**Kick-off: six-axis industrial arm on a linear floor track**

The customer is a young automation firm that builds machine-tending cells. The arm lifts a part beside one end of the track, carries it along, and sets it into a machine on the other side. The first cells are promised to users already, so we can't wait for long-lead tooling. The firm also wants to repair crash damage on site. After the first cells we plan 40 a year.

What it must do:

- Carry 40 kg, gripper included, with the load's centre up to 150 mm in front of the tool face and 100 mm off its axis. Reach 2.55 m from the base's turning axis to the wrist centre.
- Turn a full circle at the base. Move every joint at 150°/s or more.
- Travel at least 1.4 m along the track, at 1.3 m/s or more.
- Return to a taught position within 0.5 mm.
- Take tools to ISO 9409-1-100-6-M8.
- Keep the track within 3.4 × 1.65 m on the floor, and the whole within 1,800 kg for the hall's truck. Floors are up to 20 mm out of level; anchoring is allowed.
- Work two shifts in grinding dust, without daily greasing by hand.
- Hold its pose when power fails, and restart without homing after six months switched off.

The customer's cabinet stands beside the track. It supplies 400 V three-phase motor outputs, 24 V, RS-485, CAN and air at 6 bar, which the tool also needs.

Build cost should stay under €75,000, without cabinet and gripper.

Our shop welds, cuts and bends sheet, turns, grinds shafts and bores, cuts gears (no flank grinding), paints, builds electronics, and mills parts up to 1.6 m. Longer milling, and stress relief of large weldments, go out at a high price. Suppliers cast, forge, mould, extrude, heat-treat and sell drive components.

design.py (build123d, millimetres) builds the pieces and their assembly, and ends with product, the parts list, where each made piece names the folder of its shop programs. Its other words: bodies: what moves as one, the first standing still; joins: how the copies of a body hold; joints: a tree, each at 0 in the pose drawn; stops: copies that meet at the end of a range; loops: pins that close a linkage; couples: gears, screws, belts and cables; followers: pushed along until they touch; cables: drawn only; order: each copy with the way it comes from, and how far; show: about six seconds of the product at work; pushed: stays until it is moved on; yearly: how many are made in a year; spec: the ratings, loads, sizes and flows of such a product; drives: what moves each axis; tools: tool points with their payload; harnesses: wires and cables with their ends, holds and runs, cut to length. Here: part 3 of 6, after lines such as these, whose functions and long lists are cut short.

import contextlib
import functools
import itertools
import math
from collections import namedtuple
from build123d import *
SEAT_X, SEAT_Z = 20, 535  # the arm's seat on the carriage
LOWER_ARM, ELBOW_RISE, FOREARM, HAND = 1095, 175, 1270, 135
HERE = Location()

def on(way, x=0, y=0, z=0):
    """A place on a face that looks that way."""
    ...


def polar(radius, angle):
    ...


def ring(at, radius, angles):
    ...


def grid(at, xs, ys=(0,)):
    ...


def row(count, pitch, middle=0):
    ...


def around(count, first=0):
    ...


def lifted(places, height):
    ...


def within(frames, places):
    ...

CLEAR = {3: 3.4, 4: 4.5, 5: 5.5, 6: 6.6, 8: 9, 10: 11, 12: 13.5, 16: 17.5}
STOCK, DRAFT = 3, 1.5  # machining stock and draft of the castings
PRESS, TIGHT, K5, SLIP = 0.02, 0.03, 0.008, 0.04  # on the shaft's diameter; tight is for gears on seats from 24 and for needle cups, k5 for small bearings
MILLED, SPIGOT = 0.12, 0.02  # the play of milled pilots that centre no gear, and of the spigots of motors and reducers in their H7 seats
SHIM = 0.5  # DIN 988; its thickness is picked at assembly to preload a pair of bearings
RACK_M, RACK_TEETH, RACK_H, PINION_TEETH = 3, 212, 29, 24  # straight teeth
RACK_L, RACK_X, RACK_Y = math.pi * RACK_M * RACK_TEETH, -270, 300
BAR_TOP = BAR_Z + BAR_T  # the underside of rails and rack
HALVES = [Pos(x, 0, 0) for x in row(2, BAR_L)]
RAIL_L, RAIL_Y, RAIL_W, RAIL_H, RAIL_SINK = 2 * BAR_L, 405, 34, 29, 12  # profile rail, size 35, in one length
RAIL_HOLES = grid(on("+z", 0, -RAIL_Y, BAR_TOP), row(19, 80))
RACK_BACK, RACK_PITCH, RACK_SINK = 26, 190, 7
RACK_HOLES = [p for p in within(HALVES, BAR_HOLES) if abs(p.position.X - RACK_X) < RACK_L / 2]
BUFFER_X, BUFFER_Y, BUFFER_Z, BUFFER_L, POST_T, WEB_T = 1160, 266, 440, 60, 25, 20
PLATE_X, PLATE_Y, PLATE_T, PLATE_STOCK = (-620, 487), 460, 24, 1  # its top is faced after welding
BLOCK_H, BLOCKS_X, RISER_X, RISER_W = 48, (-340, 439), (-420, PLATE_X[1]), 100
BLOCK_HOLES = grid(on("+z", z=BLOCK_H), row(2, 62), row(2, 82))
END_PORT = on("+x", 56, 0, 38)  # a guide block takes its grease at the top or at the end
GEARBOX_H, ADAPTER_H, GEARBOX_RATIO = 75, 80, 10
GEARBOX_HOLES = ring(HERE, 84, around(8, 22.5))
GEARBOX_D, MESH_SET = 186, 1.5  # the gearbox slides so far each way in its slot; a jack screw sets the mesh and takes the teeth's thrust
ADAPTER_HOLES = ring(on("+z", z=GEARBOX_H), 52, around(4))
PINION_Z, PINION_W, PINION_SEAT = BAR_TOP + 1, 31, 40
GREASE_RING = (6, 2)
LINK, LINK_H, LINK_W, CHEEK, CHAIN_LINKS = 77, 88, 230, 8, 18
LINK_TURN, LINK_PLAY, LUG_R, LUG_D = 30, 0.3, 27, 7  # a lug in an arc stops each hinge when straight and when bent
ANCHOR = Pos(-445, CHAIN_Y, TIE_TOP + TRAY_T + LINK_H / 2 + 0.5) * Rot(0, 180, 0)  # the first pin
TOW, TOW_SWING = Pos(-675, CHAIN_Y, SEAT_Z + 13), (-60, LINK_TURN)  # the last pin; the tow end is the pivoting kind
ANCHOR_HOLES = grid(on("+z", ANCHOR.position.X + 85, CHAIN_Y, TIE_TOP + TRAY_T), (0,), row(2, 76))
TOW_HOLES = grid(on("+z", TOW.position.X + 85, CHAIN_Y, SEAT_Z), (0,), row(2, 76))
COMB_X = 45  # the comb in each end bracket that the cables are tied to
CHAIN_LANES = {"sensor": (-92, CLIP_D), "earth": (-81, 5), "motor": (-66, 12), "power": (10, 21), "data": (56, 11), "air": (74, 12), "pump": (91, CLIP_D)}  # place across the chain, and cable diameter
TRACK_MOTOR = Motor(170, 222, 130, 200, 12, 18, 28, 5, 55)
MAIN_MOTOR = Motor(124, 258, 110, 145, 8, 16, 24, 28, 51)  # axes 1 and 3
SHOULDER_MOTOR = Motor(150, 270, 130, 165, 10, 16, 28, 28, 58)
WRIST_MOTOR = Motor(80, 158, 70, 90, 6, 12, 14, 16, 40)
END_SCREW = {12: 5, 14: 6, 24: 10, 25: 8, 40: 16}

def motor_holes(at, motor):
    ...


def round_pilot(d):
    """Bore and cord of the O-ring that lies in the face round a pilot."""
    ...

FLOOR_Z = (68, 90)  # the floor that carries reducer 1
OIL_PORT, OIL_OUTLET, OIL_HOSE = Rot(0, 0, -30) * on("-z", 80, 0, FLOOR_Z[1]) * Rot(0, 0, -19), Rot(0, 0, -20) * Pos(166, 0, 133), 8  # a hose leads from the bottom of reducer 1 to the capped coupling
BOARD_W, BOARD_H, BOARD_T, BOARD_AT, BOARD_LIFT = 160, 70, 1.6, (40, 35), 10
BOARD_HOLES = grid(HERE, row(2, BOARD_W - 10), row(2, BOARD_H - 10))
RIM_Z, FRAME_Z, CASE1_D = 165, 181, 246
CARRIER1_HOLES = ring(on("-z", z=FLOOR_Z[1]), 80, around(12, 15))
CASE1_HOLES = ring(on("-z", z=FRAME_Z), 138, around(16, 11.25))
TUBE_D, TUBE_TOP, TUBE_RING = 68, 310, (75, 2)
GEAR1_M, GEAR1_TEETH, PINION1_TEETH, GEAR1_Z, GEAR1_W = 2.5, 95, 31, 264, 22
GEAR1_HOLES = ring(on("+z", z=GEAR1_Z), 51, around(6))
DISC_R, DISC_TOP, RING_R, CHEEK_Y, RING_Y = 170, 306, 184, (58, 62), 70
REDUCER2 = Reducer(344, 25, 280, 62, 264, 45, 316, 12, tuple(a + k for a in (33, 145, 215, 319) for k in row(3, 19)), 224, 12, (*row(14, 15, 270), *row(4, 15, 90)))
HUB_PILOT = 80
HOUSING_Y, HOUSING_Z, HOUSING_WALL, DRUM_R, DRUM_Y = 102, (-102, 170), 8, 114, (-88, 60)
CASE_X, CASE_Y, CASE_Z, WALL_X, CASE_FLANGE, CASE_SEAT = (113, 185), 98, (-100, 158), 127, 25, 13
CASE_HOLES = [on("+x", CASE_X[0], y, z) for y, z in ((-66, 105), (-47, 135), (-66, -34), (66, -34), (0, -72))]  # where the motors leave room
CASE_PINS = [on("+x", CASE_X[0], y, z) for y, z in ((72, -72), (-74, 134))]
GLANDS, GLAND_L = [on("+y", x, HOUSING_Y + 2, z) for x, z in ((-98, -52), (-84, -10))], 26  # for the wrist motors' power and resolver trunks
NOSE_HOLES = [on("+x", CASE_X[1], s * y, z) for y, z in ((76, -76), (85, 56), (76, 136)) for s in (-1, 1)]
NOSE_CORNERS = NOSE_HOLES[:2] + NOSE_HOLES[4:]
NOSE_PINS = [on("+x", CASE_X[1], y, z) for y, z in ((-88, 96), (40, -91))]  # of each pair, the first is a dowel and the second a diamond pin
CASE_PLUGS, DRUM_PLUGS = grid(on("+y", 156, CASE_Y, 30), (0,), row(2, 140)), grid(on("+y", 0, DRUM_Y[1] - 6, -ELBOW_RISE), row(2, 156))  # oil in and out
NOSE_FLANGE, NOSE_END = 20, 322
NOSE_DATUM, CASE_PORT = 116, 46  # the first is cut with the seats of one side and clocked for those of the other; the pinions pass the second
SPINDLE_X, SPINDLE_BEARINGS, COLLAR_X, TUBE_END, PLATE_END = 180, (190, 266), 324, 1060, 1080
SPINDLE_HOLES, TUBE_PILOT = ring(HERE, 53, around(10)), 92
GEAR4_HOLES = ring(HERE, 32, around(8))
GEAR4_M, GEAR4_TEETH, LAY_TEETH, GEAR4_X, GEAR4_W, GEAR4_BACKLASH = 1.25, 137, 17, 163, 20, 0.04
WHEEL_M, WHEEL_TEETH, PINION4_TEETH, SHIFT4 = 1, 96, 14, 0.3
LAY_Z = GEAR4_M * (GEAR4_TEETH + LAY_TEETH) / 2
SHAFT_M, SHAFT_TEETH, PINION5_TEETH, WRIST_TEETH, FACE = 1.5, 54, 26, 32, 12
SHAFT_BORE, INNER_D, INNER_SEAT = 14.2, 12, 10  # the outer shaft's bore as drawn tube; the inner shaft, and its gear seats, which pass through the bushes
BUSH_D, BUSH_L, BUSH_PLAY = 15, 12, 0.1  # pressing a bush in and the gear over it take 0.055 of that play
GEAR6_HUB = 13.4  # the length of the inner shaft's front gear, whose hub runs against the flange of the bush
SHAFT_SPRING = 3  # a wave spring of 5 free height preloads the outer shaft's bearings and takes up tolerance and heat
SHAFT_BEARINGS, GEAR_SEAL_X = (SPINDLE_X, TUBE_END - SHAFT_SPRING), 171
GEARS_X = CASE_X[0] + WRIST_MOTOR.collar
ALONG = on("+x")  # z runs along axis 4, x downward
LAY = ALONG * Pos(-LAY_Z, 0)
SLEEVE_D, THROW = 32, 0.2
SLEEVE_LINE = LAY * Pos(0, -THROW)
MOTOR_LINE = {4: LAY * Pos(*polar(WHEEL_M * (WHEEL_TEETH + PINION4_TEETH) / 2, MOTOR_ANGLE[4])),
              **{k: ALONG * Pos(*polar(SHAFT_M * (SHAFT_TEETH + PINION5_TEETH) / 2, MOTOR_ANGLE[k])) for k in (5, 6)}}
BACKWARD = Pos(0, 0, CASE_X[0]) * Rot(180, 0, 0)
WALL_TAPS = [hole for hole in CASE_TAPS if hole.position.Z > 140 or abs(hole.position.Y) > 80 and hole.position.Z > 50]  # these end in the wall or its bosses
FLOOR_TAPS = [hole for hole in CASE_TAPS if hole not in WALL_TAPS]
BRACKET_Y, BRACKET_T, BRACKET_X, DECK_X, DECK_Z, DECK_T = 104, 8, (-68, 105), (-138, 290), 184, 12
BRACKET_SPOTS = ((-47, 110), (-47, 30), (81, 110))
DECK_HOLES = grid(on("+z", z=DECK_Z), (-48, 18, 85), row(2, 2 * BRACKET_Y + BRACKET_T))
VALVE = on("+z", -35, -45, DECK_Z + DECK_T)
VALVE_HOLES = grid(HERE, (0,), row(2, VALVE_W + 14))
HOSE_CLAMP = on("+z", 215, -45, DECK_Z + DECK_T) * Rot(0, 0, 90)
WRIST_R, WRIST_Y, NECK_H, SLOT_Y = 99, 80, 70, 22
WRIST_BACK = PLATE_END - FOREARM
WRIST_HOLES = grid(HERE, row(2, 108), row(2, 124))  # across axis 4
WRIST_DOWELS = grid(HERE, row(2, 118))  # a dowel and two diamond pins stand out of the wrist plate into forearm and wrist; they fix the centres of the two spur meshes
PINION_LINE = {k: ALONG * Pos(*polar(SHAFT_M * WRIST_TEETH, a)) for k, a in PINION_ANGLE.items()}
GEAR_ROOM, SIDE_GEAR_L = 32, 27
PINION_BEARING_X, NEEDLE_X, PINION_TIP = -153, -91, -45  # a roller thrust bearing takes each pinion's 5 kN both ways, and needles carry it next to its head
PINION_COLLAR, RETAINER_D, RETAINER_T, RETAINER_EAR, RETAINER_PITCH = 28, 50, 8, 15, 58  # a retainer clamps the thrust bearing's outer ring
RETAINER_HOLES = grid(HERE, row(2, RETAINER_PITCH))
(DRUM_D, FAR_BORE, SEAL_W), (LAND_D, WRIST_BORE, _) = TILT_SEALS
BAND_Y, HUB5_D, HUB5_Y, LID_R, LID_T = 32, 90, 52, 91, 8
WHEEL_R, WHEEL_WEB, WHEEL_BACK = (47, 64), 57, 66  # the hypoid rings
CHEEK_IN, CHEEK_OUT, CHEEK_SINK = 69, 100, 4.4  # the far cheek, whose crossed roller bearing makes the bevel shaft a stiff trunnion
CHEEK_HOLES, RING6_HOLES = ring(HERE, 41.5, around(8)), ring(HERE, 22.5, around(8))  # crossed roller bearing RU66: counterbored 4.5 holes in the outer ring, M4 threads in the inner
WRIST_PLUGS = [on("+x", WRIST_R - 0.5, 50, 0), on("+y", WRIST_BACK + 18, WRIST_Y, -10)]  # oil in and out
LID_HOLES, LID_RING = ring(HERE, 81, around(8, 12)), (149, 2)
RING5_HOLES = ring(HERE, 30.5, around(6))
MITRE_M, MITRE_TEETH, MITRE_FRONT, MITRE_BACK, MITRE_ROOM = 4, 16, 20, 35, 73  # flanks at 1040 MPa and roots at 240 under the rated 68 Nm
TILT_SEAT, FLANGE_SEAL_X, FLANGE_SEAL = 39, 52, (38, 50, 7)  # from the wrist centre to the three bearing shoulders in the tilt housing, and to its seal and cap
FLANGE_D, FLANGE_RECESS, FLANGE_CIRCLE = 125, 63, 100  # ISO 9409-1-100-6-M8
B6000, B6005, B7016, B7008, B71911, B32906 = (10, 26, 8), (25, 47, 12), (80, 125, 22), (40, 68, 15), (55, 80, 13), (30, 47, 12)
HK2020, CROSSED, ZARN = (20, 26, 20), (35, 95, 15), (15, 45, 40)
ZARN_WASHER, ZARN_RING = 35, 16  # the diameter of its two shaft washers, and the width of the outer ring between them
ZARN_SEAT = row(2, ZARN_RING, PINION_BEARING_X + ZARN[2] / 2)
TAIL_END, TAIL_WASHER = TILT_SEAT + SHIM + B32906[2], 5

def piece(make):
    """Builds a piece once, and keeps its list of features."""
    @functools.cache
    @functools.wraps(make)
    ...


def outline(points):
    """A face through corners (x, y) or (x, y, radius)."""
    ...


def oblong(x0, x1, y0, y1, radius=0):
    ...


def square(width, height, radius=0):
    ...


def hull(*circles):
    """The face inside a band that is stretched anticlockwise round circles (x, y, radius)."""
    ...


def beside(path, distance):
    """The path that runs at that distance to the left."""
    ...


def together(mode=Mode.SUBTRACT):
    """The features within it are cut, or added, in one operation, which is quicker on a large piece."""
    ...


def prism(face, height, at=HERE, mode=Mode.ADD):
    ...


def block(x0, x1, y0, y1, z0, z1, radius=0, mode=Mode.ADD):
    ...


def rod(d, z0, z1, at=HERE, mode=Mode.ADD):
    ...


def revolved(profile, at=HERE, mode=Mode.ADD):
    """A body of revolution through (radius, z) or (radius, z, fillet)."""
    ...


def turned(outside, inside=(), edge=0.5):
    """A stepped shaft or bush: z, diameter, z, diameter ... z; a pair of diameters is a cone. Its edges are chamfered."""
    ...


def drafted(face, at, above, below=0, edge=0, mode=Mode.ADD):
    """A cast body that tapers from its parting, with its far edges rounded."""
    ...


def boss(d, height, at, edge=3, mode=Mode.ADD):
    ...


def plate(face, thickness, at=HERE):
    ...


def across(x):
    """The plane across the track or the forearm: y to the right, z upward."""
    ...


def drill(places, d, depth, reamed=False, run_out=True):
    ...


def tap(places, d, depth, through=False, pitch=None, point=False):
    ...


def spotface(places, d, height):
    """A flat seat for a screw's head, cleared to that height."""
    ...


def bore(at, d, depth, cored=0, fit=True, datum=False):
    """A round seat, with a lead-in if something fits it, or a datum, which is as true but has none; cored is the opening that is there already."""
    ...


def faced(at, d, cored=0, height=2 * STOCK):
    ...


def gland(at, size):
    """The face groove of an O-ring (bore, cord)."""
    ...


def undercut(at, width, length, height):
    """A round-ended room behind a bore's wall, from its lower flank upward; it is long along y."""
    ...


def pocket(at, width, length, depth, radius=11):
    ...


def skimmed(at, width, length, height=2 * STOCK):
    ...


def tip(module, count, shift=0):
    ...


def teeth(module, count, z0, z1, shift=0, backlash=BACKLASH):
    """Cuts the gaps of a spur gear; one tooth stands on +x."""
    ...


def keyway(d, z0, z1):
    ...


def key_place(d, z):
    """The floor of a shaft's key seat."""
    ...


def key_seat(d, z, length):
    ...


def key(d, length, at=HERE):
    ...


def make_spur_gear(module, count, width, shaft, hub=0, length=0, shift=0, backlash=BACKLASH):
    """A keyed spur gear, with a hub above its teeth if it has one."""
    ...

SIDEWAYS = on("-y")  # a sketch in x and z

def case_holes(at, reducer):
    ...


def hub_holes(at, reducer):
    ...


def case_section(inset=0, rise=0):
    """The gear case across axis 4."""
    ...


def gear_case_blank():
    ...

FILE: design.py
@piece
def make_gear_case():
    middle, floor = sum(CASE_Z) / 2 + 2, WALL_X - CASE_X[0]
    with BuildPart() as case:
        add(gear_case_blank())
        with together():
            skimmed(on("-x", CASE_X[0], 0, middle), 286, 220, STOCK + 1)
            for line in MOTOR_LINE.values():
                bore(line * BACKWARD, WRIST_MOTOR.pilot, 4)
                bore(line * BACKWARD * Pos(0, 0, -4), CASE_PORT, floor - 3, fit=False)
            tap(WALL_TAPS, WRIST_MOTOR.screw, 19, point=True)
            tap(FLOOR_TAPS, WRIST_MOTOR.screw, floor, through=True)  # their screws go in with thread sealant
            bore(within(CASE_PINS, [on("-z")]), 8, 11)
            drill(within(CASE_HOLES, [on("-z")]), CLEAR[12], floor)
            skimmed(on("+x", CASE_X[1], 0, middle), 280, 216, STOCK + 1)
            tap(NOSE_HOLES, 10, 24)
            bore(NOSE_PINS, 8, 11)
            spotface(lifted(CASE_HOLES, CASE_SEAT), 20, 2)
            bore(SLEEVE_LINE * Pos(0, 0, WALL_X), SLEEVE_D, B6000[2])
            bore(LAY * Pos(0, 0, WALL_X - B6000[2]), 21, 1, fit=False)
            tap(lifted(CASE_PLUGS, 1.5), 10, 12, through=True, pitch=1)
    return case.part


@functools.cache
def nose_blank():
    back, shoulder, neck, neck_r = CASE_X[1] - STOCK, CASE_X[1] + NOSE_FLANGE + 8, 268, 94
    with BuildPart() as blank:
        drafted(case_section(-0.5), across(back), shoulder - back)
        rim = blank.faces().sort_by(Axis.X)[-1].outer_wire()
        ways = [Vector(0, edge.start_point().Y, edge.start_point().Z).normalized() for edge in rim.order_edges()]
        arcs = [Edge.make_three_point_arc(*(Vector(neck) + way * neck_r for way in (a, (a + b).normalized(), b))) for a, b in zip(ways, ways[1:] + ways[:1])]
        loft([Face(rim), Face(Wire(arcs))], ruled=True)  # the flange flows into the cone
        revolved([(0, neck), (neck_r, neck), (81, NOSE_END + STOCK), (0, NOSE_END + STOCK)], ALONG)
        for _, y, z in (p.position for p in NOSE_HOLES):
            drafted(hull((-y, z, 14), (-1.4 * y, 1.3 * z, 25)), across(310) * Rot(0, 180, 0), 310 - CASE_X[1] - NOSE_FLANGE - STOCK, edge=2, mode=Mode.SUBTRACT)  # scallops for the screws
        loft([across(x) * oblong(-half, half, 70, top, 8) for x, half, top in ((200, 24, 150), (240, 22, 144), (280, 14, 88))], ruled=True)  # rib
        drafted(oblong(-11, 11, 110, 134, 6), across(200), 86, edge=3)  # lug of the axis 4 mark
    return blank.part


@functools.cache
def nose_core():
    with BuildPart() as core:
        revolved([(0, 150), (55, 150), (56, CASE_X[1] - STOCK), (56, 222), (82, 222, 8), (80, 256, 8), (56, 256), (55, NOSE_END), (54, NOSE_END + 35), (0, NOSE_END + 35)], ALONG)
    return core.part


@piece
def make_nose():
    back, front = on("-x", CASE_X[1]), on("+x", NOSE_END)
    with BuildPart() as nose:
        add(nose_blank())
        add(nose_core(), mode=Mode.SUBTRACT)
        with together():
            skimmed(on("-x", CASE_X[1], 0, sum(CASE_Z) / 2), 284, 224)
            bore(back, B7016[1], SPINDLE_BEARINGS[0] + B7016[2] - CASE_X[1], cored=110)
            bore(on("-x", SPINDLE_BEARINGS[0] + B7016[2]), NOSE_DATUM, SPINDLE_BEARINGS[1] - SPINDLE_BEARINGS[0] - B7016[2] + 1, cored=110, datum=True)
            bore(on("-x", CASE_X[1], -THROW, LAY_Z), SLEEVE_D, B6000[2] + 1.3)  # leaves the lay shaft its end float
            bore(on("-x", CASE_X[1] + B6000[2] + 1.3, 0, LAY_Z), 21, 1, fit=False)
            faced(front, 180, cored=108)
            bore(front, 150, 14, cored=108)  # lip seal
            mouth = SPINDLE_BEARINGS[1] + B7016[2] + 1
            bore(front * Pos(0, 0, -14), 138, NOSE_END - 14 - mouth, cored=108, fit=False)  # clears the spindle's collar
            bore(on("+x", mouth), B7016[1], mouth - SPINDLE_BEARINGS[1], cored=108)
            spotface(lifted(NOSE_HOLES, NOSE_FLANGE), 20, STOCK + 1)
            drill(within(NOSE_HOLES, [on("-z")]), CLEAR[10], NOSE_FLANGE)
            spotface(within(NOSE_CORNERS, [on("-z", z=5)]), 14, 5 + STOCK)  # they sink the fixture's screws while the flange is faced
            drill(within(NOSE_PINS, [on("-z")]), 8, 11, reamed=True)
    return nose.part


@piece
def make_bracket_side():
    with BuildPart() as side:
        plate(outline([(BRACKET_X[0], DECK_Z), (BRACKET_X[0], 8, 2), (12, 8, 2), (BRACKET_X[1], 98, 2), (BRACKET_X[1], DECK_Z)]), BRACKET_T, on("-y", y=BRACKET_T / 2))
        drill([on("-y", x, -BRACKET_T / 2, z) for x, z in BRACKET_SPOTS], CLEAR[10], BRACKET_T)
        tap([Pos(p.position.X, 0, DECK_Z) for p in DECK_HOLES[::2]], 4, 12)
    return side.part


@piece
def make_bracket_deck():
    with BuildPart() as deck:
        plate(oblong(*DECK_X, -BRACKET_Y - 12, BRACKET_Y + 12, 4), DECK_T, Pos(0, 0, DECK_Z))
        drill(lifted(DECK_HOLES, DECK_T), CLEAR[4], DECK_T)
        tap(within(VALVE, VALVE_HOLES) + grid(HOSE_CLAMP, row(2, 74)), 6, DECK_T, through=True)
    return deck.part


# ================================================================ forearm and its drives
@piece
def make_spindle():
    shoulder = SPINDLE_BEARINGS[1] + B7016[2]
    with BuildPart() as spindle:
        turned((SPINDLE_X, B7016[0] + PRESS, shoulder, 90, shoulder + 4, 125, COLLAR_X, 86 - SLIP, COLLAR_X + 6), (SPINDLE_X, B6005[1], SPINDLE_X + B6005[2], 40, COLLAR_X + 6))
        tap([p * on("-z", z=SPINDLE_X) for p in GEAR4_HOLES], 6, 14)
        seats = [p * on("-z", z=COLLAR_X - 22) for p in SPINDLE_HOLES]
        spotface(seats, 14, COLLAR_X - 26 - shoulder)
        drill([p * on("+z", z=COLLAR_X) for p in SPINDLE_HOLES], CLEAR[8], 22)
    return spindle.part


@piece
def make_tube_gear():
    with BuildPart() as gear:
        turned((GEAR4_X, tip(GEAR4_M, GEAR4_TEETH), GEAR4_X + GEAR4_W, 92, SPINDLE_BEARINGS[0] - SHIM), (GEAR4_X, 36, GEAR_SEAL_X, 42, SPINDLE_X, B7016[0] + SLIP, SPINDLE_BEARINGS[0] - SHIM))
        with together():
            teeth(GEAR4_M, GEAR4_TEETH, GEAR4_X, GEAR4_X + GEAR4_W, backlash=GEAR4_BACKLASH)
            seats = [p * on("-z", z=GEAR4_X + 7) for p in GEAR4_HOLES]
            spotface(seats, 11, 7)
            drill(seats, CLEAR[6], SPINDLE_X - GEAR4_X - 7)
    return gear.part


@piece
def make_lay_shaft():
    with BuildPart() as shaft:
        turned((WALL_X - B6000[2], B6000[0] + K5, WALL_X, 14 + PRESS, GEARS_X + 16, 17, GEAR4_X - 1, tip(GEAR4_M, LAY_TEETH), GEAR4_X + GEAR4_W + 1, 13, CASE_X[1] + 1, B6000[0] + K5, CASE_X[1] + 1 + B6000[2]))
        teeth(GEAR4_M, LAY_TEETH, GEAR4_X - 1, GEAR4_X + GEAR4_W + 1, backlash=GEAR4_BACKLASH)
        key_seat(14, GEARS_X + 8, 12)
    return shaft.part


@piece
def make_lay_sleeve():
    _, seat, width = B6000
    with BuildPart() as sleeve:
        turned((0, SLEEVE_D - SPIGOT, width), (0, seat - 2, width), edge=0.3)
        bore(Pos(0, THROW, width), seat, width, cored=seat - 2)
        pocket(Pos(0, -(SLEEVE_D + seat) / 4, width) * Rot(0, 0, 90), 11, 5, 1.5, 2.5)  # the notch that it is turned and read by
    return sleeve.part


def make_lay_wheel():
    return make_spur_gear(WHEEL_M, WHEEL_TEETH, FACE, 14, 28, 16, -SHIFT4)


def make_motor_pinion():
    return make_spur_gear(SHAFT_M, PINION5_TEETH, FACE, WRIST_MOTOR.shaft, 25, 2 * FACE + 1)


def make_shaft_gear(shaft):
    return make_spur_gear(SHAFT_M, SHAFT_TEETH, FACE, shaft)


def make_wrist_gear(shaft):
    return make_spur_gear(SHAFT_M, WRIST_TEETH, FACE, shaft, *((18, GEAR6_HUB) if shaft == INNER_SEAT else ()))


def make_side_gear():
    return make_spur_gear(SHAFT_M, WRIST_TEETH, FACE, 12, 21, SIDE_GEAR_L)


SHAFT_GEARS = {5: (GEARS_X + FACE + 1.7, PLATE_END + 3), 6: (GEARS_X, PLATE_END + 3 + SIDE_GEAR_L - FACE)}  # where each long shaft's two gears begin


@piece
def make_outer_shaft():
    rear, front = SHAFT_GEARS[5]
    with BuildPart() as shaft:
        turned((rear, 24 + TIGHT, rear + FACE, B6005[0] + PRESS / 2, SPINDLE_X + B6005[2], 28, SHAFT_BEARINGS[1], B6005[0] + PRESS / 2, front, 24 + TIGHT, front + FACE),
               (rear, BUSH_D, rear + BUSH_L, SHAFT_BORE, front + FACE - BUSH_L, BUSH_D, front + FACE))
        for x in (rear, front):
            key_seat(24, x + FACE / 2, 10)
    return shaft.part


@piece
def make_inner_shaft():
    rear, front = SHAFT_GEARS[6]
    with BuildPart() as shaft:
        turned((rear, INNER_SEAT + PRESS / 2, rear + FACE, INNER_D - BUSH_PLAY / 2, front + FACE - GEAR6_HUB, INNER_SEAT + PRESS / 2, front + FACE), edge=0.3)
        for x in (rear, front):
            key_seat(INNER_SEAT, x + FACE / 2, 10)
    return shaft.part


def neck_section(inset=0):
    return square(2 * (WRIST_Y - inset), 2 * (NECK_H - inset), 30)


@functools.cache
def forearm_blank():
    def section(x, y, z, r):
        return across(x) * outline([(-y, -z, r), (0, -z - 0.025 * y), (y, -z, r), (y, z, r), (0, z + 0.025 * y), (-y, z, r)])
    with BuildPart() as blank:
        loft([section(985, 36, 36, 33), section(1012, 52, 50, 44), section(1044, WRIST_Y, NECK_H - 1, 30), section(TUBE_END + 6, WRIST_Y, NECK_H - 1, 30)], ruled=True)
        prism(outline([(TUBE_END + 2, -90), (TUBE_END + 9, -90), (TUBE_END + 9, 90), (TUBE_END + 2, 90), (TUBE_END + 5, 0)]), 200, Pos(0, 0, -100), Mode.SUBTRACT)
        revolved([(0, COLLAR_X - 5), (81, COLLAR_X - 2), (74, 364, 14), (57, 384, 20), (56, 480), (50, 1030), (0, 1030)], ALONG)
    return blank.part


@functools.cache
def forearm_core():
    with BuildPart() as core:
        revolved([(0, COLLAR_X - 52), (40, COLLAR_X - 50), (40, 358, 10), (49, 384, 20), (43, 1000, 20), (43, TUBE_END + 50), (0, TUBE_END + 52)], ALONG)
    return core.part

@piece
def make_forearm():
    back, front = on("-x", COLLAR_X), on("+x", TUBE_END)
    with BuildPart() as forearm:
        add(forearm_blank())
        add(forearm_core(), mode=Mode.SUBTRACT)
        with together():
            faced(back, 170, cored=80)
            bore(back, 86, 7, cored=80)
            faced(front, 200, cored=86)
            bore(front, TUBE_PILOT, 6, cored=86)
            tap([ALONG * p * on("-z", z=COLLAR_X) for p in SPINDLE_HOLES], 8, 20)
            for notch in within([HERE, on("-z")], grid(Pos(TUBE_END - 14 - 25, 0, 42), (0,), row(2, 152))):
                skimmed(notch, 50, 72, 30)  # room for the wrist screws' heads
            drill(within(front, WRIST_HOLES), CLEAR[10], 14)
            drill(within(front, WRIST_DOWELS), 8, 12, reamed=True, run_out=False)
    return forearm.part


# ================================================================ wrist
@piece
def make_wrist_plate():
    back, front = on("-x", TUBE_END - 5), on("+x", PLATE_END)
    with BuildPart() as wall:
        plate(neck_section(), PLATE_END - TUBE_END, across(TUBE_END))
        rod(TUBE_PILOT - MILLED, -5, 0, back)
        bore(back, B6005[1], B6005[2] + 5)
        bore(front, 40, PLATE_END - TUBE_END - B6005[2])  # lip seal
        bore(lifted(PINION_LINE.values(), PLATE_END), 24, 4, fit=False)  # room for the side gears' end screws
        drill(within(front, WRIST_HOLES), CLEAR[10], PLATE_END - TUBE_END)
        drill(within(on("-x", TUBE_END), WRIST_DOWELS), 8, PLATE_END - TUBE_END, reamed=True)
    return wall.part


@functools.cache
def wrist_housing_blank():
    with BuildPart() as blank:
        drafted(hull((0, 0, WRIST_R + 1), (-150, 52, 18), (-150, -52, 18)), SIDEWAYS, WRIST_Y - 1, WRIST_Y - 1, 8)
        prism(outline([(-WRIST_Y, 1 - NECK_H, 30), (0, -1 - NECK_H), (WRIST_Y, 1 - NECK_H, 30), (WRIST_Y, NECK_H - 1, 30), (0, NECK_H + 1), (-WRIST_Y, NECK_H - 1, 30)]), 50, across(WRIST_BACK - 6))
        prism(outline([(WRIST_BACK - 2, -90), (WRIST_BACK - 5, 0), (WRIST_BACK - 2, 90), (WRIST_BACK - 9, 90), (WRIST_BACK - 9, -90)]), 200, Pos(0, 0, -100), Mode.SUBTRACT)
        boss(2 * LID_R + 2, 23, on("-y", y=20 - WRIST_Y), 1)
        boss(112, CHEEK_OUT - 70, on("+y", y=70), 6)
        drafted(oblong(84, 106, -8, 8, 4), Rot(0, -22, 0) * SIDEWAYS, 66, 66)  # calibration lug
        drafted(outline([(-152, -2, 6), (-152, -110, 6), (-88, -110, 6), (-104, -2, 6)]), on("+y", y=-WRIST_Y - 1), 12, edge=4, mode=Mode.SUBTRACT)  # relief in the neck
    return blank.part


@functools.cache
def wrist_housing_cores():
    with BuildPart() as core:
        revolved([(0, -69), (66, -69, 4), (66, 0), (63, WRIST_Y + 35), (0, WRIST_Y + 35)], SIDEWAYS)
        drafted(outline([(-54, -14), (-100, -50), (-124, -55), (-150, -76), (-150, -130), (135, -130), (135, 130), (-150, 130), (-150, 76), (-124, 55), (-100, 50), (-54, 14)]), SIDEWAYS, SLOT_Y, SLOT_Y)
        for side in (-1, 1):
            drafted(outline([(-123, side * 57, 8), (-152, side * 76), (-152, side * 132), (-50, side * 132), (-50, side * 94)]), SIDEWAYS, 60, 60)
    with BuildPart() as gear_room:
        floor = WRIST_BACK + GEAR_ROOM - STOCK
        drafted(oblong(WRIST_BACK - 55, floor, -43, 24, 6), SIDEWAYS, 58, 58)
        prism(outline([(-12, -32, 8), (12, -32, 8), (12, 15, 6), (58, 15, 8), (58, 38, 8), (-58, 38, 8), (-58, 15, 8), (-12, 15, 6)]), 84, across(floor - 17))
        rod(ZARN[1] - 2 * STOCK, floor - 1, ZARN_SEAT[1] - STOCK, list(PINION_LINE.values()))
        rod(HK2020[1] - 4, floor - 1, NEEDLE_X - STOCK, list(PINION_LINE.values()))
    return core.part, gear_room.part


@piece
def make_wrist_housing():
    lid, cheek, back = on("-y", y=-WRIST_Y), on("+y", y=CHEEK_IN + CROSSED[2]), on("-x", WRIST_BACK)
    seal, floor, nose = BAND_Y - SEAL_W, WRIST_BACK + GEAR_ROOM, NEEDLE_X + HK2020[2]
    ledge, shoulder, washer = ZARN_SEAT[0] + 0.05, ZARN_SEAT[1], PINION_BEARING_X + ZARN[2] + 2  # the outer ring stands proud of the ledge
    with BuildPart() as housing:
        add(wrist_housing_blank())
        add(wrist_housing_cores(), mode=Mode.SUBTRACT)
        with together():
            faced(lid, 2 * LID_R + 16, cored=126)
            bore(lid, WRIST_BORE, WRIST_Y - seal, cored=126)
            bore(on("-y", y=-seal), FAR_BORE + 1, 2 * seal - 1, cored=126, fit=False)  # the far seal passes the slot's edges untouched
            bore(on("-y", y=seal - 1), FAR_BORE, SEAL_W + 1, cored=126, fit=False)
            bore(on("-y", y=CHEEK_IN), CROSSED[1], CROSSED[2])
            bore(on("-y", y=CHEEK_IN + CROSSED[2]), 70, 1, fit=False)
            tap(within(within(cheek, CHEEK_HOLES), [on("-z")]), 4, 9)
            for plug, wall in zip(WRIST_PLUGS, (34, 11)):
                tap(lifted([plug], 1), 10, wall + 1, through=True, pitch=1)
            gland(lid, LID_RING)
            tap(within(lid, LID_HOLES), 6, 15)
            tap([lid * Pos(x, z) for x, z in ((-160, 22), (-160, 38), (-104, -24))] + [lid * Pos(-128, -54, -6)], 5, 4)  # for hose clips
            spotface(lid * Pos(-128, -54, -6), 16, 6)
            skimmed(back, 170, 184)
            pocket(back * Pos(-9.5, 0), 77, 139, GEAR_ROOM, 26.5)
            for line in PINION_LINE.values():
                bore(line * on("-z", z=floor), RETAINER_D + 2, ledge - floor, cored=ZARN[1] - 2 * STOCK, fit=False)
                pocket(line * on("-z", -4, 0, WRIST_BACK), RETAINER_PITCH + RETAINER_EAR + 11, RETAINER_EAR + 3, ledge - WRIST_BACK, (RETAINER_EAR + 3) / 2)  # for the ears; it runs out into the oil room
                bore(line * on("-z", z=ledge), ZARN[1], shoulder - ledge, cored=ZARN[1] - 2 * STOCK)
                bore(line * on("-z", z=shoulder), ZARN_WASHER + 3, washer - shoulder, cored=HK2020[1] - 4, fit=False)
                drill(line * on("-z", z=washer), PINION_COLLAR + 2, NEEDLE_X - washer, reamed=True)  # it guides the mandrel that presses the needle cup in
                drill(line * on("-z", z=NEEDLE_X), HK2020[1], HK2020[2], reamed=True)
                drill(line * on("-z", z=nose), HK2020[0] + 1, 20)
                tap(within(line * on("-z", z=ledge), RETAINER_HOLES), 6, 12.5)
            drill([on("-x", floor + 64, y, 22) for y in row(2, 92)], 12, 42)  # oil ways to the rooms of the two ring gears
            drill(within(back, WRIST_DOWELS), 8, 11, reamed=True)
            tap([ALONG * p * on("-z", z=WRIST_BACK) for p in WRIST_HOLES], 10, 24)
    return housing.part


@piece
def make_wrist_cover():
    with BuildPart() as cover:
        turned((-6, WRIST_BORE - 2 * SLIP, 0, 2 * LID_R, LID_T, (128, 116), LID_T + 12), (-6, B7008[1], B7008[2] - 6, 58, B7008[2] - 4, 0, LID_T + 10, 44, LID_T + 12), edge=0.8)
        spotface(lifted(LID_HOLES, LID_T - 4), 11, 4)
        drill(lifted(LID_HOLES, LID_T - 4), CLEAR[6], LID_T - 4)
        tap(Pos(0, 0, LID_T + 10), 8, LID_T + 14 - B7008[2], through=True)  # oil plug
    return cover.part


@piece
def make_tilt_housing():
    """Its z runs along axis 5, toward the cover; x is axis 6. The driven mitre gear goes in edgewise through the far hub."""
    band, root = BAND_Y + 0.5, HUB5_D + 8
    with BuildPart() as housing:
        turned((-HUB5_Y, HUB5_D, -band - 4, (HUB5_D, root), -band, DRUM_D, 26, (DRUM_D, LAND_D), 28.5, LAND_D, band, (root, HUB5_D), band + 4, HUB5_D, HUB5_Y - SHIM,
                46 - SLIP, WRIST_Y - 6 - SHIM, B7008[0] + PRESS / 2, WRIST_Y - 6 + B7008[2]),
               (-HUB5_Y, B71911[1], -TILT_SEAT, MITRE_ROOM, MITRE_ROOM / 2, 0, WRIST_Y - 6 + B7008[2]))
        for length, height in ((82, 60), (98, 40)):
            undercut(on("-z", 24 - MITRE_BACK, 0, height / 2), 50, length, height)
        for end in (on("+x"), on("-x")):
            bore(end * Pos(0, 0, DRUM_D / 2), FLANGE_SEAL[1], DRUM_D / 2 - FLANGE_SEAL_X)
            bore(end * Pos(0, 0, FLANGE_SEAL_X), B32906[1], FLANGE_SEAL_X - TILT_SEAT)
            bore(end * Pos(0, 0, TILT_SEAT), 42, 10, fit=False)
        tap(lifted(RING5_HOLES, HUB5_Y - SHIM), 6, HUB5_Y - SHIM - MITRE_ROOM / 2, through=True)
    return housing.part


@piece
def make_bevel_shaft():
    with BuildPart() as shaft:
        turned((MITRE_FRONT + 0.5, 25 - SPIGOT, TILT_SEAT, 35, TILT_SEAT + 1, B71911[0] + PRESS / 2, HUB5_Y, 62, WHEEL_WEB, CROSSED[0] - SPIGOT, CHEEK_IN + 7))
        key_seat(25, MITRE_FRONT + 10, 16)
        tap(on("-z", z=MITRE_FRONT + 0.5), END_SCREW[25], 17)
        drill(lifted(RING6_HOLES, WHEEL_WEB), CLEAR[4], WHEEL_WEB - TILT_SEAT - 1)
    return shaft.part


@piece
def make_bearing_retainer():
    with BuildPart() as retainer:
        ears = square(RETAINER_PITCH + RETAINER_EAR, RETAINER_EAR, RETAINER_EAR / 2)
        plate(square(RETAINER_D, RETAINER_D, RETAINER_D / 2) + ears, RETAINER_T)
        drill(Pos(0, 0, RETAINER_T), ZARN_WASHER + 2, RETAINER_T)
        drill(lifted(RETAINER_HOLES, RETAINER_T), CLEAR[6], RETAINER_T)
    return retainer.part


@piece
def make_ring_shim(axis):
    """Its thickness is picked to set the hypoid ring's mounting distance."""
    inside, outside, holes, screw = (46, HUB5_D - 2, RING5_HOLES, 6) if axis == 5 else (CROSSED[0], 58, RING6_HOLES, 4)
    with BuildPart() as shim:
        plate(square(outside, outside, outside / 2), SHIM)
        drill(Pos(0, 0, SHIM), inside + 0.5, SHIM)
        drill(lifted(holes, SHIM), CLEAR[screw], SHIM)
    return shim.part


@piece
def make_tool_flange():
    face, tail = Pos(0, 0, HAND), 1 - TAIL_END
    with BuildPart() as flange:
        turned((tail, 20 - SLIP, SHIM - MITRE_FRONT, 28, TILT_SEAT - 2, B32906[0] + PRESS / 2, TILT_SEAT + B32906[2], FLANGE_SEAL[0], WRIST_R + 9, (FLANGE_SEAL[0], 96), HAND - 13, FLANGE_D, HAND),
               (tail, 0, HAND - 7, FLANGE_RECESS, HAND))
        key_seat(20, 15 - TAIL_END, 25)
        tap(on("-z", z=tail), 8, 17)
        tap(ring(face, FLANGE_CIRCLE / 2, around(6, 30)), 8, 14, through=True)
        drill(face * Pos(FLANGE_CIRCLE / 2, 0), 8, 8, reamed=True)
    return flange.part


@piece
def make_flange_washer():
    with BuildPart() as washer:
        turned((0, 35, TAIL_WASHER), (0, CLEAR[8], 0.5, (CLEAR[8], 18), TAIL_WASHER), edge=0.2)
    return washer.part


@piece
def make_measurement_board():
    with BuildPart() as board:
        prism(square(BOARD_W, BOARD_H), BOARD_T)
        drill(lifted(BOARD_HOLES, BOARD_T), 3.2, BOARD_T)
    return board.part


# ================================================================ standard parts
@piece
def make_screw(name):
    standard, size = name.split(" M")
    d, length = map(int, size.split("x"))
    with BuildPart() as screw:
        revolved([(0, -length), (d / 2 - 0.5, -length), (d / 2, 0.5 - length), (d / 2, 0), (0, 0)])
        if standard == "ISO4017":
            prism(hexagon(1.5 * d), 0.625 * d)
        elif standard == "ISO10642":
            revolved([(0, 0), (0, -0.62 * d), (d / 2, -0.62 * d), (1.12 * d, 0)])
            prism(hexagon(0.62 * d), -0.4 * d, mode=Mode.SUBTRACT)
        else:
            high = d if standard == "ISO4762" else 0.55 * d
            r = {3: 5.5, 4: 7, 5: 8.5, 6: 10, 8: 13, 10: 16, 12: 18}[d] / 2
            revolved([(0, 0), (r, 0), (r, 0.9 * d), (r - 0.1 * d, d), (0, d)] if standard == "ISO4762" else [(0, 0), (0.875 * d, 0), (0.85 * d, 0.37 * d, 0.45 * d), (0.4 * d, high), (0, high)])
            prism(hexagon(0.8 * d if standard == "ISO4762" else 0.62 * d), -0.55 * high, Pos(0, 0, high), Mode.SUBTRACT)
    return screw.part


def hexagon(flats):
    return outline([polar(flats / math.sqrt(3), a) for a in around(6)])


@piece
def make_screw_plug():
    with BuildPart() as plug:
        rod(10, -8, 0)
        prism(hexagon(5), -4, mode=Mode.SUBTRACT)
    return plug.part


@piece
def make_nut(d, flats, height):
    with BuildPart() as nut:
        prism(hexagon(flats), height)
        rod(d, 0, height, mode=Mode.SUBTRACT)
    return nut.part


@piece
def make_slotted_nut():
    with BuildPart() as nut:
        turned((0, 25, 5), (0, ZARN[0], 5))
        prism(oblong(10.5, 13, -2, 2), 5, [Rot(0, 0, a) for a in around(4)], Mode.SUBTRACT)
    return nut.part


@piece
def make_thrust_bearing(outer):
    """Needle rollers between the rings, and a row of cylindrical rollers under each of the inner ring's two washers."""
    (d, outside, width), (low, high) = ZARN, row(2, ZARN_RING, ZARN[2] / 2)
    with BuildPart() as part:
        if outer:
            turned((low, outside, high), (low, 24.06, high), edge=0.3)
        else:
            turned((0, ZARN_WASHER, low - 0.03, 24, high + 0.03, ZARN_WASHER, width), (0, d, width), edge=0.3)
    return part.part


@piece
def make_flanged_bush():
    with BuildPart() as bush:
        turned((1.5 - BUSH_L, BUSH_D + 2 * PRESS, 0, 18, 1.5), (1.5 - BUSH_L, INNER_D + BUSH_PLAY / 2, 1.5), edge=0.3)
    return bush.part


@piece
def make_wave_spring():
    strip = 0.5
    wave = [(y, (SHAFT_SPRING - strip) * (k // 2 % 2)) for k, y in enumerate((-24, -21, -14, -11, -2, 2, 11, 14, 21, 24))]
    with BuildPart() as spring:
        prism(outline(wave + [(y, z + strip) for y, z in wave[::-1]]), 48, across(-24))
        rod(B6005[1] - 0.6, 0, SHAFT_SPRING, mode=Mode.INTERSECT)
        rod(40, 0, SHAFT_SPRING, mode=Mode.SUBTRACT)
    return spring.part


@piece
def make_crossed_rollers(outer):
    d, outside, width = CROSSED
    with BuildPart() as part:
        if outer:
            turned((0, outside, width), (0, 72, 0.3, 60.06, width - 0.3, 72, width), edge=0.3)
            drill(lifted(CHEEK_HOLES, width), CLEAR[4], width)
            drill(within(CHEEK_HOLES, [on("-z")]), 8, CHEEK_SINK)
        else:
            turned((0, 60, width), (0, d, width), edge=0.3)
            tap(lifted(RING6_HOLES, width), 4, width, through=True)
    return part.part


@piece
def make_o_ring(size):
    with BuildPart() as cord:
        Torus(sum(size) / 2, size[1] / 2)
    return cord.part


@piece
def make_ring(inside, outside, width):
    """Washers, shims, bushes and dowels."""
    with BuildPart() as part:
        turned((0, outside, width), (0, inside, width), edge=0.3)
    return part.part


@piece
def make_diamond_pin():
    """Its shank lies below z = 0. Its head bears only across x, so the distance to its dowel may stray."""
    with BuildPart() as pin:
        turned((-9, 8, 10), edge=0.3)
        for side in (-1, 1):
            prism(outline([(side * 3.2, 0), (side * 0.9, -4.1), (side * 5, -4.1), (side * 5, 4.1), (side * 0.9, 4.1)]), 10, mode=Mode.SUBTRACT)
    return pin.part


@piece
def make_cable_gland(way):
    with BuildPart() as body:
        rod(20, -9, 0)
        prism(hexagon(24), 5)
        rod(20, 5, 9)
        prism(hexagon(24), 10, Pos(0, 0, 9))
        revolved([(0, 19), (11.5, 19), (11.5, GLAND_L, 3), (0, GLAND_L)])
        rod(way, -9, GLAND_L, mode=Mode.SUBTRACT)
    return body.part


@piece
def make_key(d, length):
    with BuildPart() as part:
        key(d, length)
    return part.part


@piece
def make_bearing(size, outer):
    d, outside, width = size
    split = d + 0.32 * (outside - d)
    with BuildPart() as part:
        if outer:
            turned((0, outside, width), (0, d + outside - split, 0.3, split + 0.06, width - 0.3, d + outside - split, width), edge=0.3)
        else:
            turned((0, split, width), (0, d, width), edge=0.3)
    return part.part


@piece
def make_lip_seal(shaft, outside, width):
    r, big = shaft / 2, outside / 2
    with BuildPart() as seal:
        revolved([(r + 1, width), (big, width), (big, 0), (big - 2, 0), (big - 2, width - 2), (r + 3, width - 2), (r + 2.5, 1), (r, 1), (r, 2.5)])
    return seal.part


@piece
def make_sealing_cap(d, width):
    with BuildPart() as cap:
        turned((0, d, width), (0, d - 4, width - 1.5, 0, width))
    return cap.part


# ================================================================ bought units
@piece
def make_levelling_foot():
    with BuildPart() as foot:
        revolved([(0, 9), (64, 9), (64, 22, 2), (26, 34), (24, 46, 3), (0, 46)])
        prism(oblong(34, 56, -5, 5, 4), 14, [Rot(0, 0, a) * Pos(0, 0, 20) for a in around(6)], Mode.SUBTRACT)
        prism(hexagon(36), 22, Pos(0, 0, 46))
        rod(20, 68, 150)
        prism(square(13, 13), 14, Pos(0, 0, 150))
    return foot.part


@piece
def make_rail():
    half = [(RAIL_W / 2, 0), (RAIL_W / 2, 8), (12, 13), (12, 17), (RAIL_W / 2, 22), (RAIL_W / 2, RAIL_H - 3), (RAIL_W / 2 - 3, RAIL_H)]
    with BuildPart() as rail:
        prism(outline(half + [(-y, z) for y, z in half[::-1]]), RAIL_L, across(-RAIL_L / 2) * Pos(-RAIL_Y, BAR_TOP))
        drill(within(HALVES, lifted(RAIL_HOLES, RAIL_H)), CLEAR[8], RAIL_H)
        drill(within(HALVES, lifted(RAIL_HOLES, RAIL_H)), 14, RAIL_SINK)
    return rail.part


@piece
def make_guide_block():
    half = [(RAIL_W / 2, -1), (RAIL_W / 2, 8), (12, 13), (12, 17), (RAIL_W / 2, 22), (RAIL_W / 2, RAIL_H - 3), (RAIL_W / 2 - 3, RAIL_H)]
    with BuildPart() as guide:
        block(-56, 56, -35, 35, 7.5, BLOCK_H - 2, 2)
        block(-40, 40, -50, 50, BLOCK_H - 18, BLOCK_H)
        prism(outline(beside(half + [(-y, z) for y, z in half[::-1]], -0.03)), 120, across(-60), Mode.SUBTRACT)
        tap(BLOCK_HOLES, 10, 18, through=True)
        drill(Pos(0, 0, BLOCK_H), 3, BLOCK_H - RAIL_H)  # grease port
        gland(Pos(0, 0, BLOCK_H), GREASE_RING)
        tap(END_PORT, 6, 8)
    return guide.part


@piece
def make_rack():
    pitch, lean = math.pi * RACK_M, math.tan(math.radians(20))
    flank = [(side * (pitch / 4 - h * lean), h) for side, h in ((-1, -1.25 * RACK_M), (-1, RACK_M), (1, RACK_M), (1, -1.25 * RACK_M))]
    edge = [(x + dx, h) for x in row(RACK_TEETH, pitch) for dx, h in flank]
    with BuildPart() as rack:
        prism(outline([(-RACK_L / 2, -RACK_BACK), (-RACK_L / 2, edge[0][1]), *edge, (RACK_L / 2, edge[0][1]), (RACK_L / 2, -RACK_BACK)]), RACK_H, Pos(RACK_X, -RACK_Y, BAR_TOP))
        with together():
            drill(lifted(RACK_HOLES, RACK_H), CLEAR[8], RACK_H)
            drill(lifted(RACK_HOLES, RACK_H), 15, RACK_SINK)
    return rack.part


@piece
def make_buffer():
    with BuildPart() as buffer:
        revolved([(0, -18), (5, -18), (5, 0), (27, 0), (25, 28, 50), (12, BUFFER_L, 8), (0, BUFFER_L)])
    return buffer.part


@piece
def make_chain_link(kind="link"):
    """A link has eyes at x = 0, and at x = LINK the outer plates with their pins; the "anchor" has only the pins and the "tow" end only the eyes, each with a foot."""
    r, y, horn = LINK_H / 2, LINK_W / 2, 27.5
    x0, x1 = {"link": (0, LINK), "anchor": (LINK - 100, LINK), "tow": (0, 100)}[kind]
    with BuildPart() as link:
        if kind == "link":
            for z in (-r, r - 6):
                block(LINK / 2 - 18, LINK / 2 + 18, 2 * CHEEK - y - 4, y - 2 * CHEEK + 4, z, z + 6, 2)
        for side in ("-y", "+y"):
            eye, pin = on(side), on(side, LINK)
            prism(oblong(x0, LINK - horn if kind != "tow" else x1, -r, r), CHEEK, eye * Pos(0, 0, y - 2 * CHEEK))
            prism(oblong(horn if kind != "anchor" else x0, x1, -r, r), CHEEK, eye * Pos(0, 0, y - CHEEK))
            if kind != "anchor":
                rod(LINK_H, y - 2 * CHEEK, y - CHEEK, eye)
            if kind != "tow":
                rod(LINK_H, y - CHEEK, y, pin)
                rod(LINK_H + 1, y - 2 * CHEEK - 0.15, y - CHEEK + 0.15, pin, Mode.SUBTRACT)
                rod(20, y - 2 * CHEEK + 1, y - CHEEK + 1, pin)
                rod(LUG_D, y - 2 * CHEEK + 1, y - CHEEK + 1, pin * Pos(-LUG_R, 0))
            if kind != "anchor":
                rod(LINK_H + 1, y - CHEEK - 0.15, y, eye, Mode.SUBTRACT)
                rod(20.3, y - 2 * CHEEK, y - CHEEK, eye, Mode.SUBTRACT)
                first, last = TOW_SWING if kind == "tow" else (0, LINK_TURN)
                ends = [(eye.inverse() * Rot(0, -turn, 0) * Pos(-LUG_R, 0)).position for turn in (first, (first + last) / 2, last)]
                with BuildSketch(eye * Pos(0, 0, y - 2 * CHEEK)):
                    SlotArc(Edge.make_three_point_arc(*ends), LUG_D + 0.3)
                extrude(amount=CHEEK, mode=Mode.SUBTRACT)
        if kind == "tow":  # it hangs over the plate's rear edge
            block(PLATE_X[0] - TOW.position.X - 1, x1, -y, y, -r, SEAT_Z - TOW.position.Z, mode=Mode.SUBTRACT)
        if kind != "link":
            holes = within((ANCHOR * Pos(-LINK, 0, 0) if kind == "anchor" else TOW).inverse(), ANCHOR_HOLES if kind == "anchor" else TOW_HOLES)
            prism(square(28, LINK_W), 8, Pos(0, -holes[0].position.Y) * holes[0])
            drill(lifted(holes, 8), CLEAR[6], 8)
            comb = (Pos(LINK, 0, 0) if kind == "anchor" else Rot(0, 180, 0)) * Pos(-COMB_X, 0)
            prism(square(10, LINK_W), 6, comb * Pos(-16, 0))
            prism(square(24, 5), 6, grid(comb, (0,), [y for y, _ in CHAIN_LANES.values()]))
    return link.part


def motor_sockets(motor):
    """The mouths of the power and the resolver socket."""
    if motor is WRIST_MOTOR:
        return grid(on("+z", z=motor.length), (0,), row(2, 32))
    return [on("+x", motor.square / 2 + 16, y, motor.length - 32) for y in row(2, 44, 20 if motor is TRACK_MOTOR else 0)]


@piece
def make_motor_case(motor):
    h, s, lid = motor.square / 2, motor.circle / math.sqrt(8) - 0.75 * motor.screw - 2, 0.73 * motor.length
    corner = [(h, s - 5, 3), (s + 4, s), (s, s + 4), (s - 5, h, 3)]
    section = outline([(*tuple(Vector(*p[:2]).rotate(Axis.Z, a))[:2], *p[2:]) for a in around(4) for p in corner])
    with BuildPart() as case:
        prism(square(motor.square, motor.square, motor.square / 11), motor.flange)
        prism(section, motor.length)
        rod(motor.pilot - SPIGOT, -3, 0)
        if motor is not TRACK_MOTOR:
            gland(on("-z"), round_pilot(motor.pilot))
        sides = [Rot(0, 0, a) for a in around(4)]
        prism(oblong(h - 0.8, h + 1, -h, h), 1, lifted(sides, lid) + lifted(sides, motor.length - 7), Mode.SUBTRACT)  # seams
        if motor is TRACK_MOTOR:
            prism(oblong(h - 5, h + 6, -11, 11, 4), lid - 30, [p * Pos(0, y, 24) for p in sides for y in row(2, 62)], Mode.SUBTRACT)
            prism(outline([(2 - h, lid + 2), (-h - 10, lid + 6, 3), (-h - 10, motor.length - 26, 3), (2 - h, motor.length - 9)]), 104, on("-y", y=52))  # terminal box
            prism(square(88, 112, 4), 6, on("+x", h - 1, 0, motor.length - 48))  # the plate that carries the sockets
        if motor is not WRIST_MOTOR:
            rod(9, motor.length, motor.length + 4, ring(HERE, (s - 6) * math.sqrt(2), around(4, 45)))
            rod(23, -17, 0, motor_sockets(motor))
            rod(8, 0, 2, grid(on("+y", 0, h, motor.length - 30), row(2, 58)) + grid(on("-x", -h - 10 * (motor is TRACK_MOTOR), 0, motor.length - 30 - 6 * (motor is TRACK_MOTOR)), (0,), row(2, 58)))  # screws of the terminal box
        drill(motor_holes(Pos(0, 0, motor.flange), motor), CLEAR[motor.screw], motor.flange)
        rod(motor.shaft + 4.1, -3, motor.flange, mode=Mode.SUBTRACT)
        rod(0.6 * motor.square, motor.flange, motor.length - 10, mode=Mode.SUBTRACT)
    return case.part


@piece
def make_motor_rotor(motor, toothed=False):
    with BuildPart() as rotor:
        end = (-30, tip(WHEEL_M, PINION4_TEETH, SHIFT4), -14) if toothed else (-motor.reach, motor.shaft, -motor.collar)
        turned((*end, motor.shaft + 4, motor.flange + 0.2, 0.58 * motor.square, 0.6 * motor.length, motor.shaft, motor.length - 10.2))
        if toothed:
            teeth(WHEEL_M, PINION4_TEETH, -30, -14.5, SHIFT4)
        else:
            key(motor.shaft, motor.reach - motor.collar - 4, key_place(motor.shaft, -(motor.reach + motor.collar) / 2))
            if motor.shaft in END_SCREW:
                tap(on("-z", z=-motor.reach), END_SCREW[motor.shaft], 20, through=True)
    return rotor.part


def make_motor_brake(motor):
    return make_ring(motor.shaft + 0.6, 0.6 * motor.square, 0.15 * motor.length)


def make_resolver(motor):
    return make_ring(motor.shaft + 0.6, 0.6 * motor.square, 0.08 * motor.length)


@piece
def make_gearbox(part):
    with BuildPart() as gearbox:
        if part == "case":
            turned((-PLATE_T - 35, 110 - SLIP, 0, GEARBOX_D, 10, 146, 48, 132, GEARBOX_H, 80 - SLIP, GEARBOX_H + 6), (-PLATE_T - 35, PINION_SEAT + 6.1, -10, 84, 50, 46.1, GEARBOX_H + 6))
            drill(lifted(GEARBOX_HOLES, 10), 8 + 2 * MESH_SET, 10)
            tap(ADAPTER_HOLES, 10, 18, through=True)
        elif part == "output":
            low = PINION_Z - SEAT_Z
            turned((low + 0.5, PINION_SEAT + TIGHT, low + PINION_W, PINION_SEAT + 6, -9.8, 82, 44))
            key(PINION_SEAT, 28, key_place(PINION_SEAT, low + PINION_W / 2))
            tap(on("-z", z=low + 0.5), END_SCREW[PINION_SEAT], 36, through=True)
        else:
            top = GEARBOX_H + ADAPTER_H
            turned((44.5, 46, top - TRACK_MOTOR.collar), (44.5, 0, top - TRACK_MOTOR.reach - 1, TRACK_MOTOR.shaft, top - TRACK_MOTOR.collar))
            keyway(TRACK_MOTOR.shaft, top - TRACK_MOTOR.reach, top)
    return gearbox.part


@piece
def make_hollow_reducer(part):
    low = FLOOR_Z[1]
    with BuildPart() as reducer:
        if part == "case":
            turned((low + 10, 244, RIM_Z, 300, FRAME_Z, CASE1_D - SPIGOT, FRAME_Z + 35), (low + 10, 200.1, FRAME_Z + 31.1, 90.1, FRAME_Z + 35), edge=1)
            drill(lifted(CASE1_HOLES, FRAME_Z - RIM_Z), CLEAR[10], FRAME_Z - RIM_Z)
            gland(Pos(0, 0, FRAME_Z), round_pilot(CASE1_D))
        elif part == "carrier":
            turned((low - 6, 84 - SLIP, low, 200, FRAME_Z + 31), (low - 6, 72, 150, 90.1, FRAME_Z + 31), edge=1)
            tap(CARRIER1_HOLES, 12, 22, through=True)
            tap(OIL_PORT, 10, 12, pitch=1)
            gland(on("-z", z=low - 6), TUBE_RING)
        else:
            turned((150.2, 90, GEAR1_Z - 14, 120, GEAR1_Z, 82 - SLIP, GEAR1_Z + 8), (150.2, 72, GEAR1_Z + 8))
            tap(GEAR1_HOLES, 8, 14, through=True)
    return reducer.part


@piece
def make_reducer(size, part):
    motor, flange = (SHOULDER_MOTOR, -2 * RING_Y) if size is REDUCER2 else (MAIN_MOTOR, DRUM_Y[0] - DRUM_Y[1])
    with BuildPart() as reducer:
        if part == "case":
            turned((-size.depth, size.body - SPIGOT, 0, size.flange, size.thick), (-size.depth, 31, 3.9 - size.depth, size.body - 39.9, 1.9, size.output + 0.5, size.thick), edge=1)
            drill(case_holes(Pos(0, 0, size.thick), size), CLEAR[size.screw], size.thick)
            drill(case_holes(Pos(0, 0, size.thick), size), 1.5 * size.screw + 2.5, 8)
            gland(on("-z"), round_pilot(size.body))
        elif part == "output":
            turned((4 - size.depth, size.body - 40, 2, size.output, size.stand, HUB_PILOT - SLIP, size.stand + 6), (4 - size.depth, 30.1, -9.8, 0, size.stand + 6), edge=1)
            tap(hub_holes(Pos(0, 0, size.stand), size), size.hub_screw, 20, through=True)
        else:
            turned((flange + motor.collar, 44, -size.depth - 4, 30, -10), (flange + motor.collar, motor.shaft, flange + motor.reach + 1, 0, -10))
            keyway(motor.shaft, flange, flange + motor.reach)
    return reducer.part


@piece
def make_hypoid_pinion():  # pinion and ring are drawn at their pitch cones, without teeth
    back, collar = WRIST_BACK + 3, PINION_BEARING_X + ZARN[2] + SHIM
    with BuildPart() as pinion:
        turned((back + 0.5, 12 - SPIGOT, back + SIDE_GEAR_L, ZARN[0], PINION_BEARING_X, ZARN[0] + K5, collar, PINION_COLLAR, collar + 6, HK2020[0], -WHEEL_R[1], (HK2020[0], 16), PINION_TIP))
        key(12, 16, key_place(12, back + SIDE_GEAR_L - 9))
        tap(on("-z", z=back + 0.5), END_SCREW[12], 9, through=True)
    return pinion.part


@piece
def make_hypoid_ring(axis):
    rim, seat = [(WHEEL_R[0], HUB5_Y), (WHEEL_R[1], HUB5_Y + 1.5), (WHEEL_R[1], WHEEL_BACK)], CHEEK_IN - SHIM
    with BuildPart() as wheel:
        if axis == 5:
            revolved([(23, HUB5_Y), *rim, (23, WHEEL_BACK)])
            drill(lifted(RING5_HOLES, WHEEL_BACK), CLEAR[6], WHEEL_BACK - HUB5_Y)
        else:
            revolved([(CROSSED[0] / 2, WHEEL_WEB), (WHEEL_R[0], WHEEL_WEB), *rim, (29, WHEEL_BACK), (29, seat), (CROSSED[0] / 2, seat)])
            drill(lifted(RING6_HOLES, seat), CLEAR[4], seat - WHEEL_WEB)
    return wheel.part
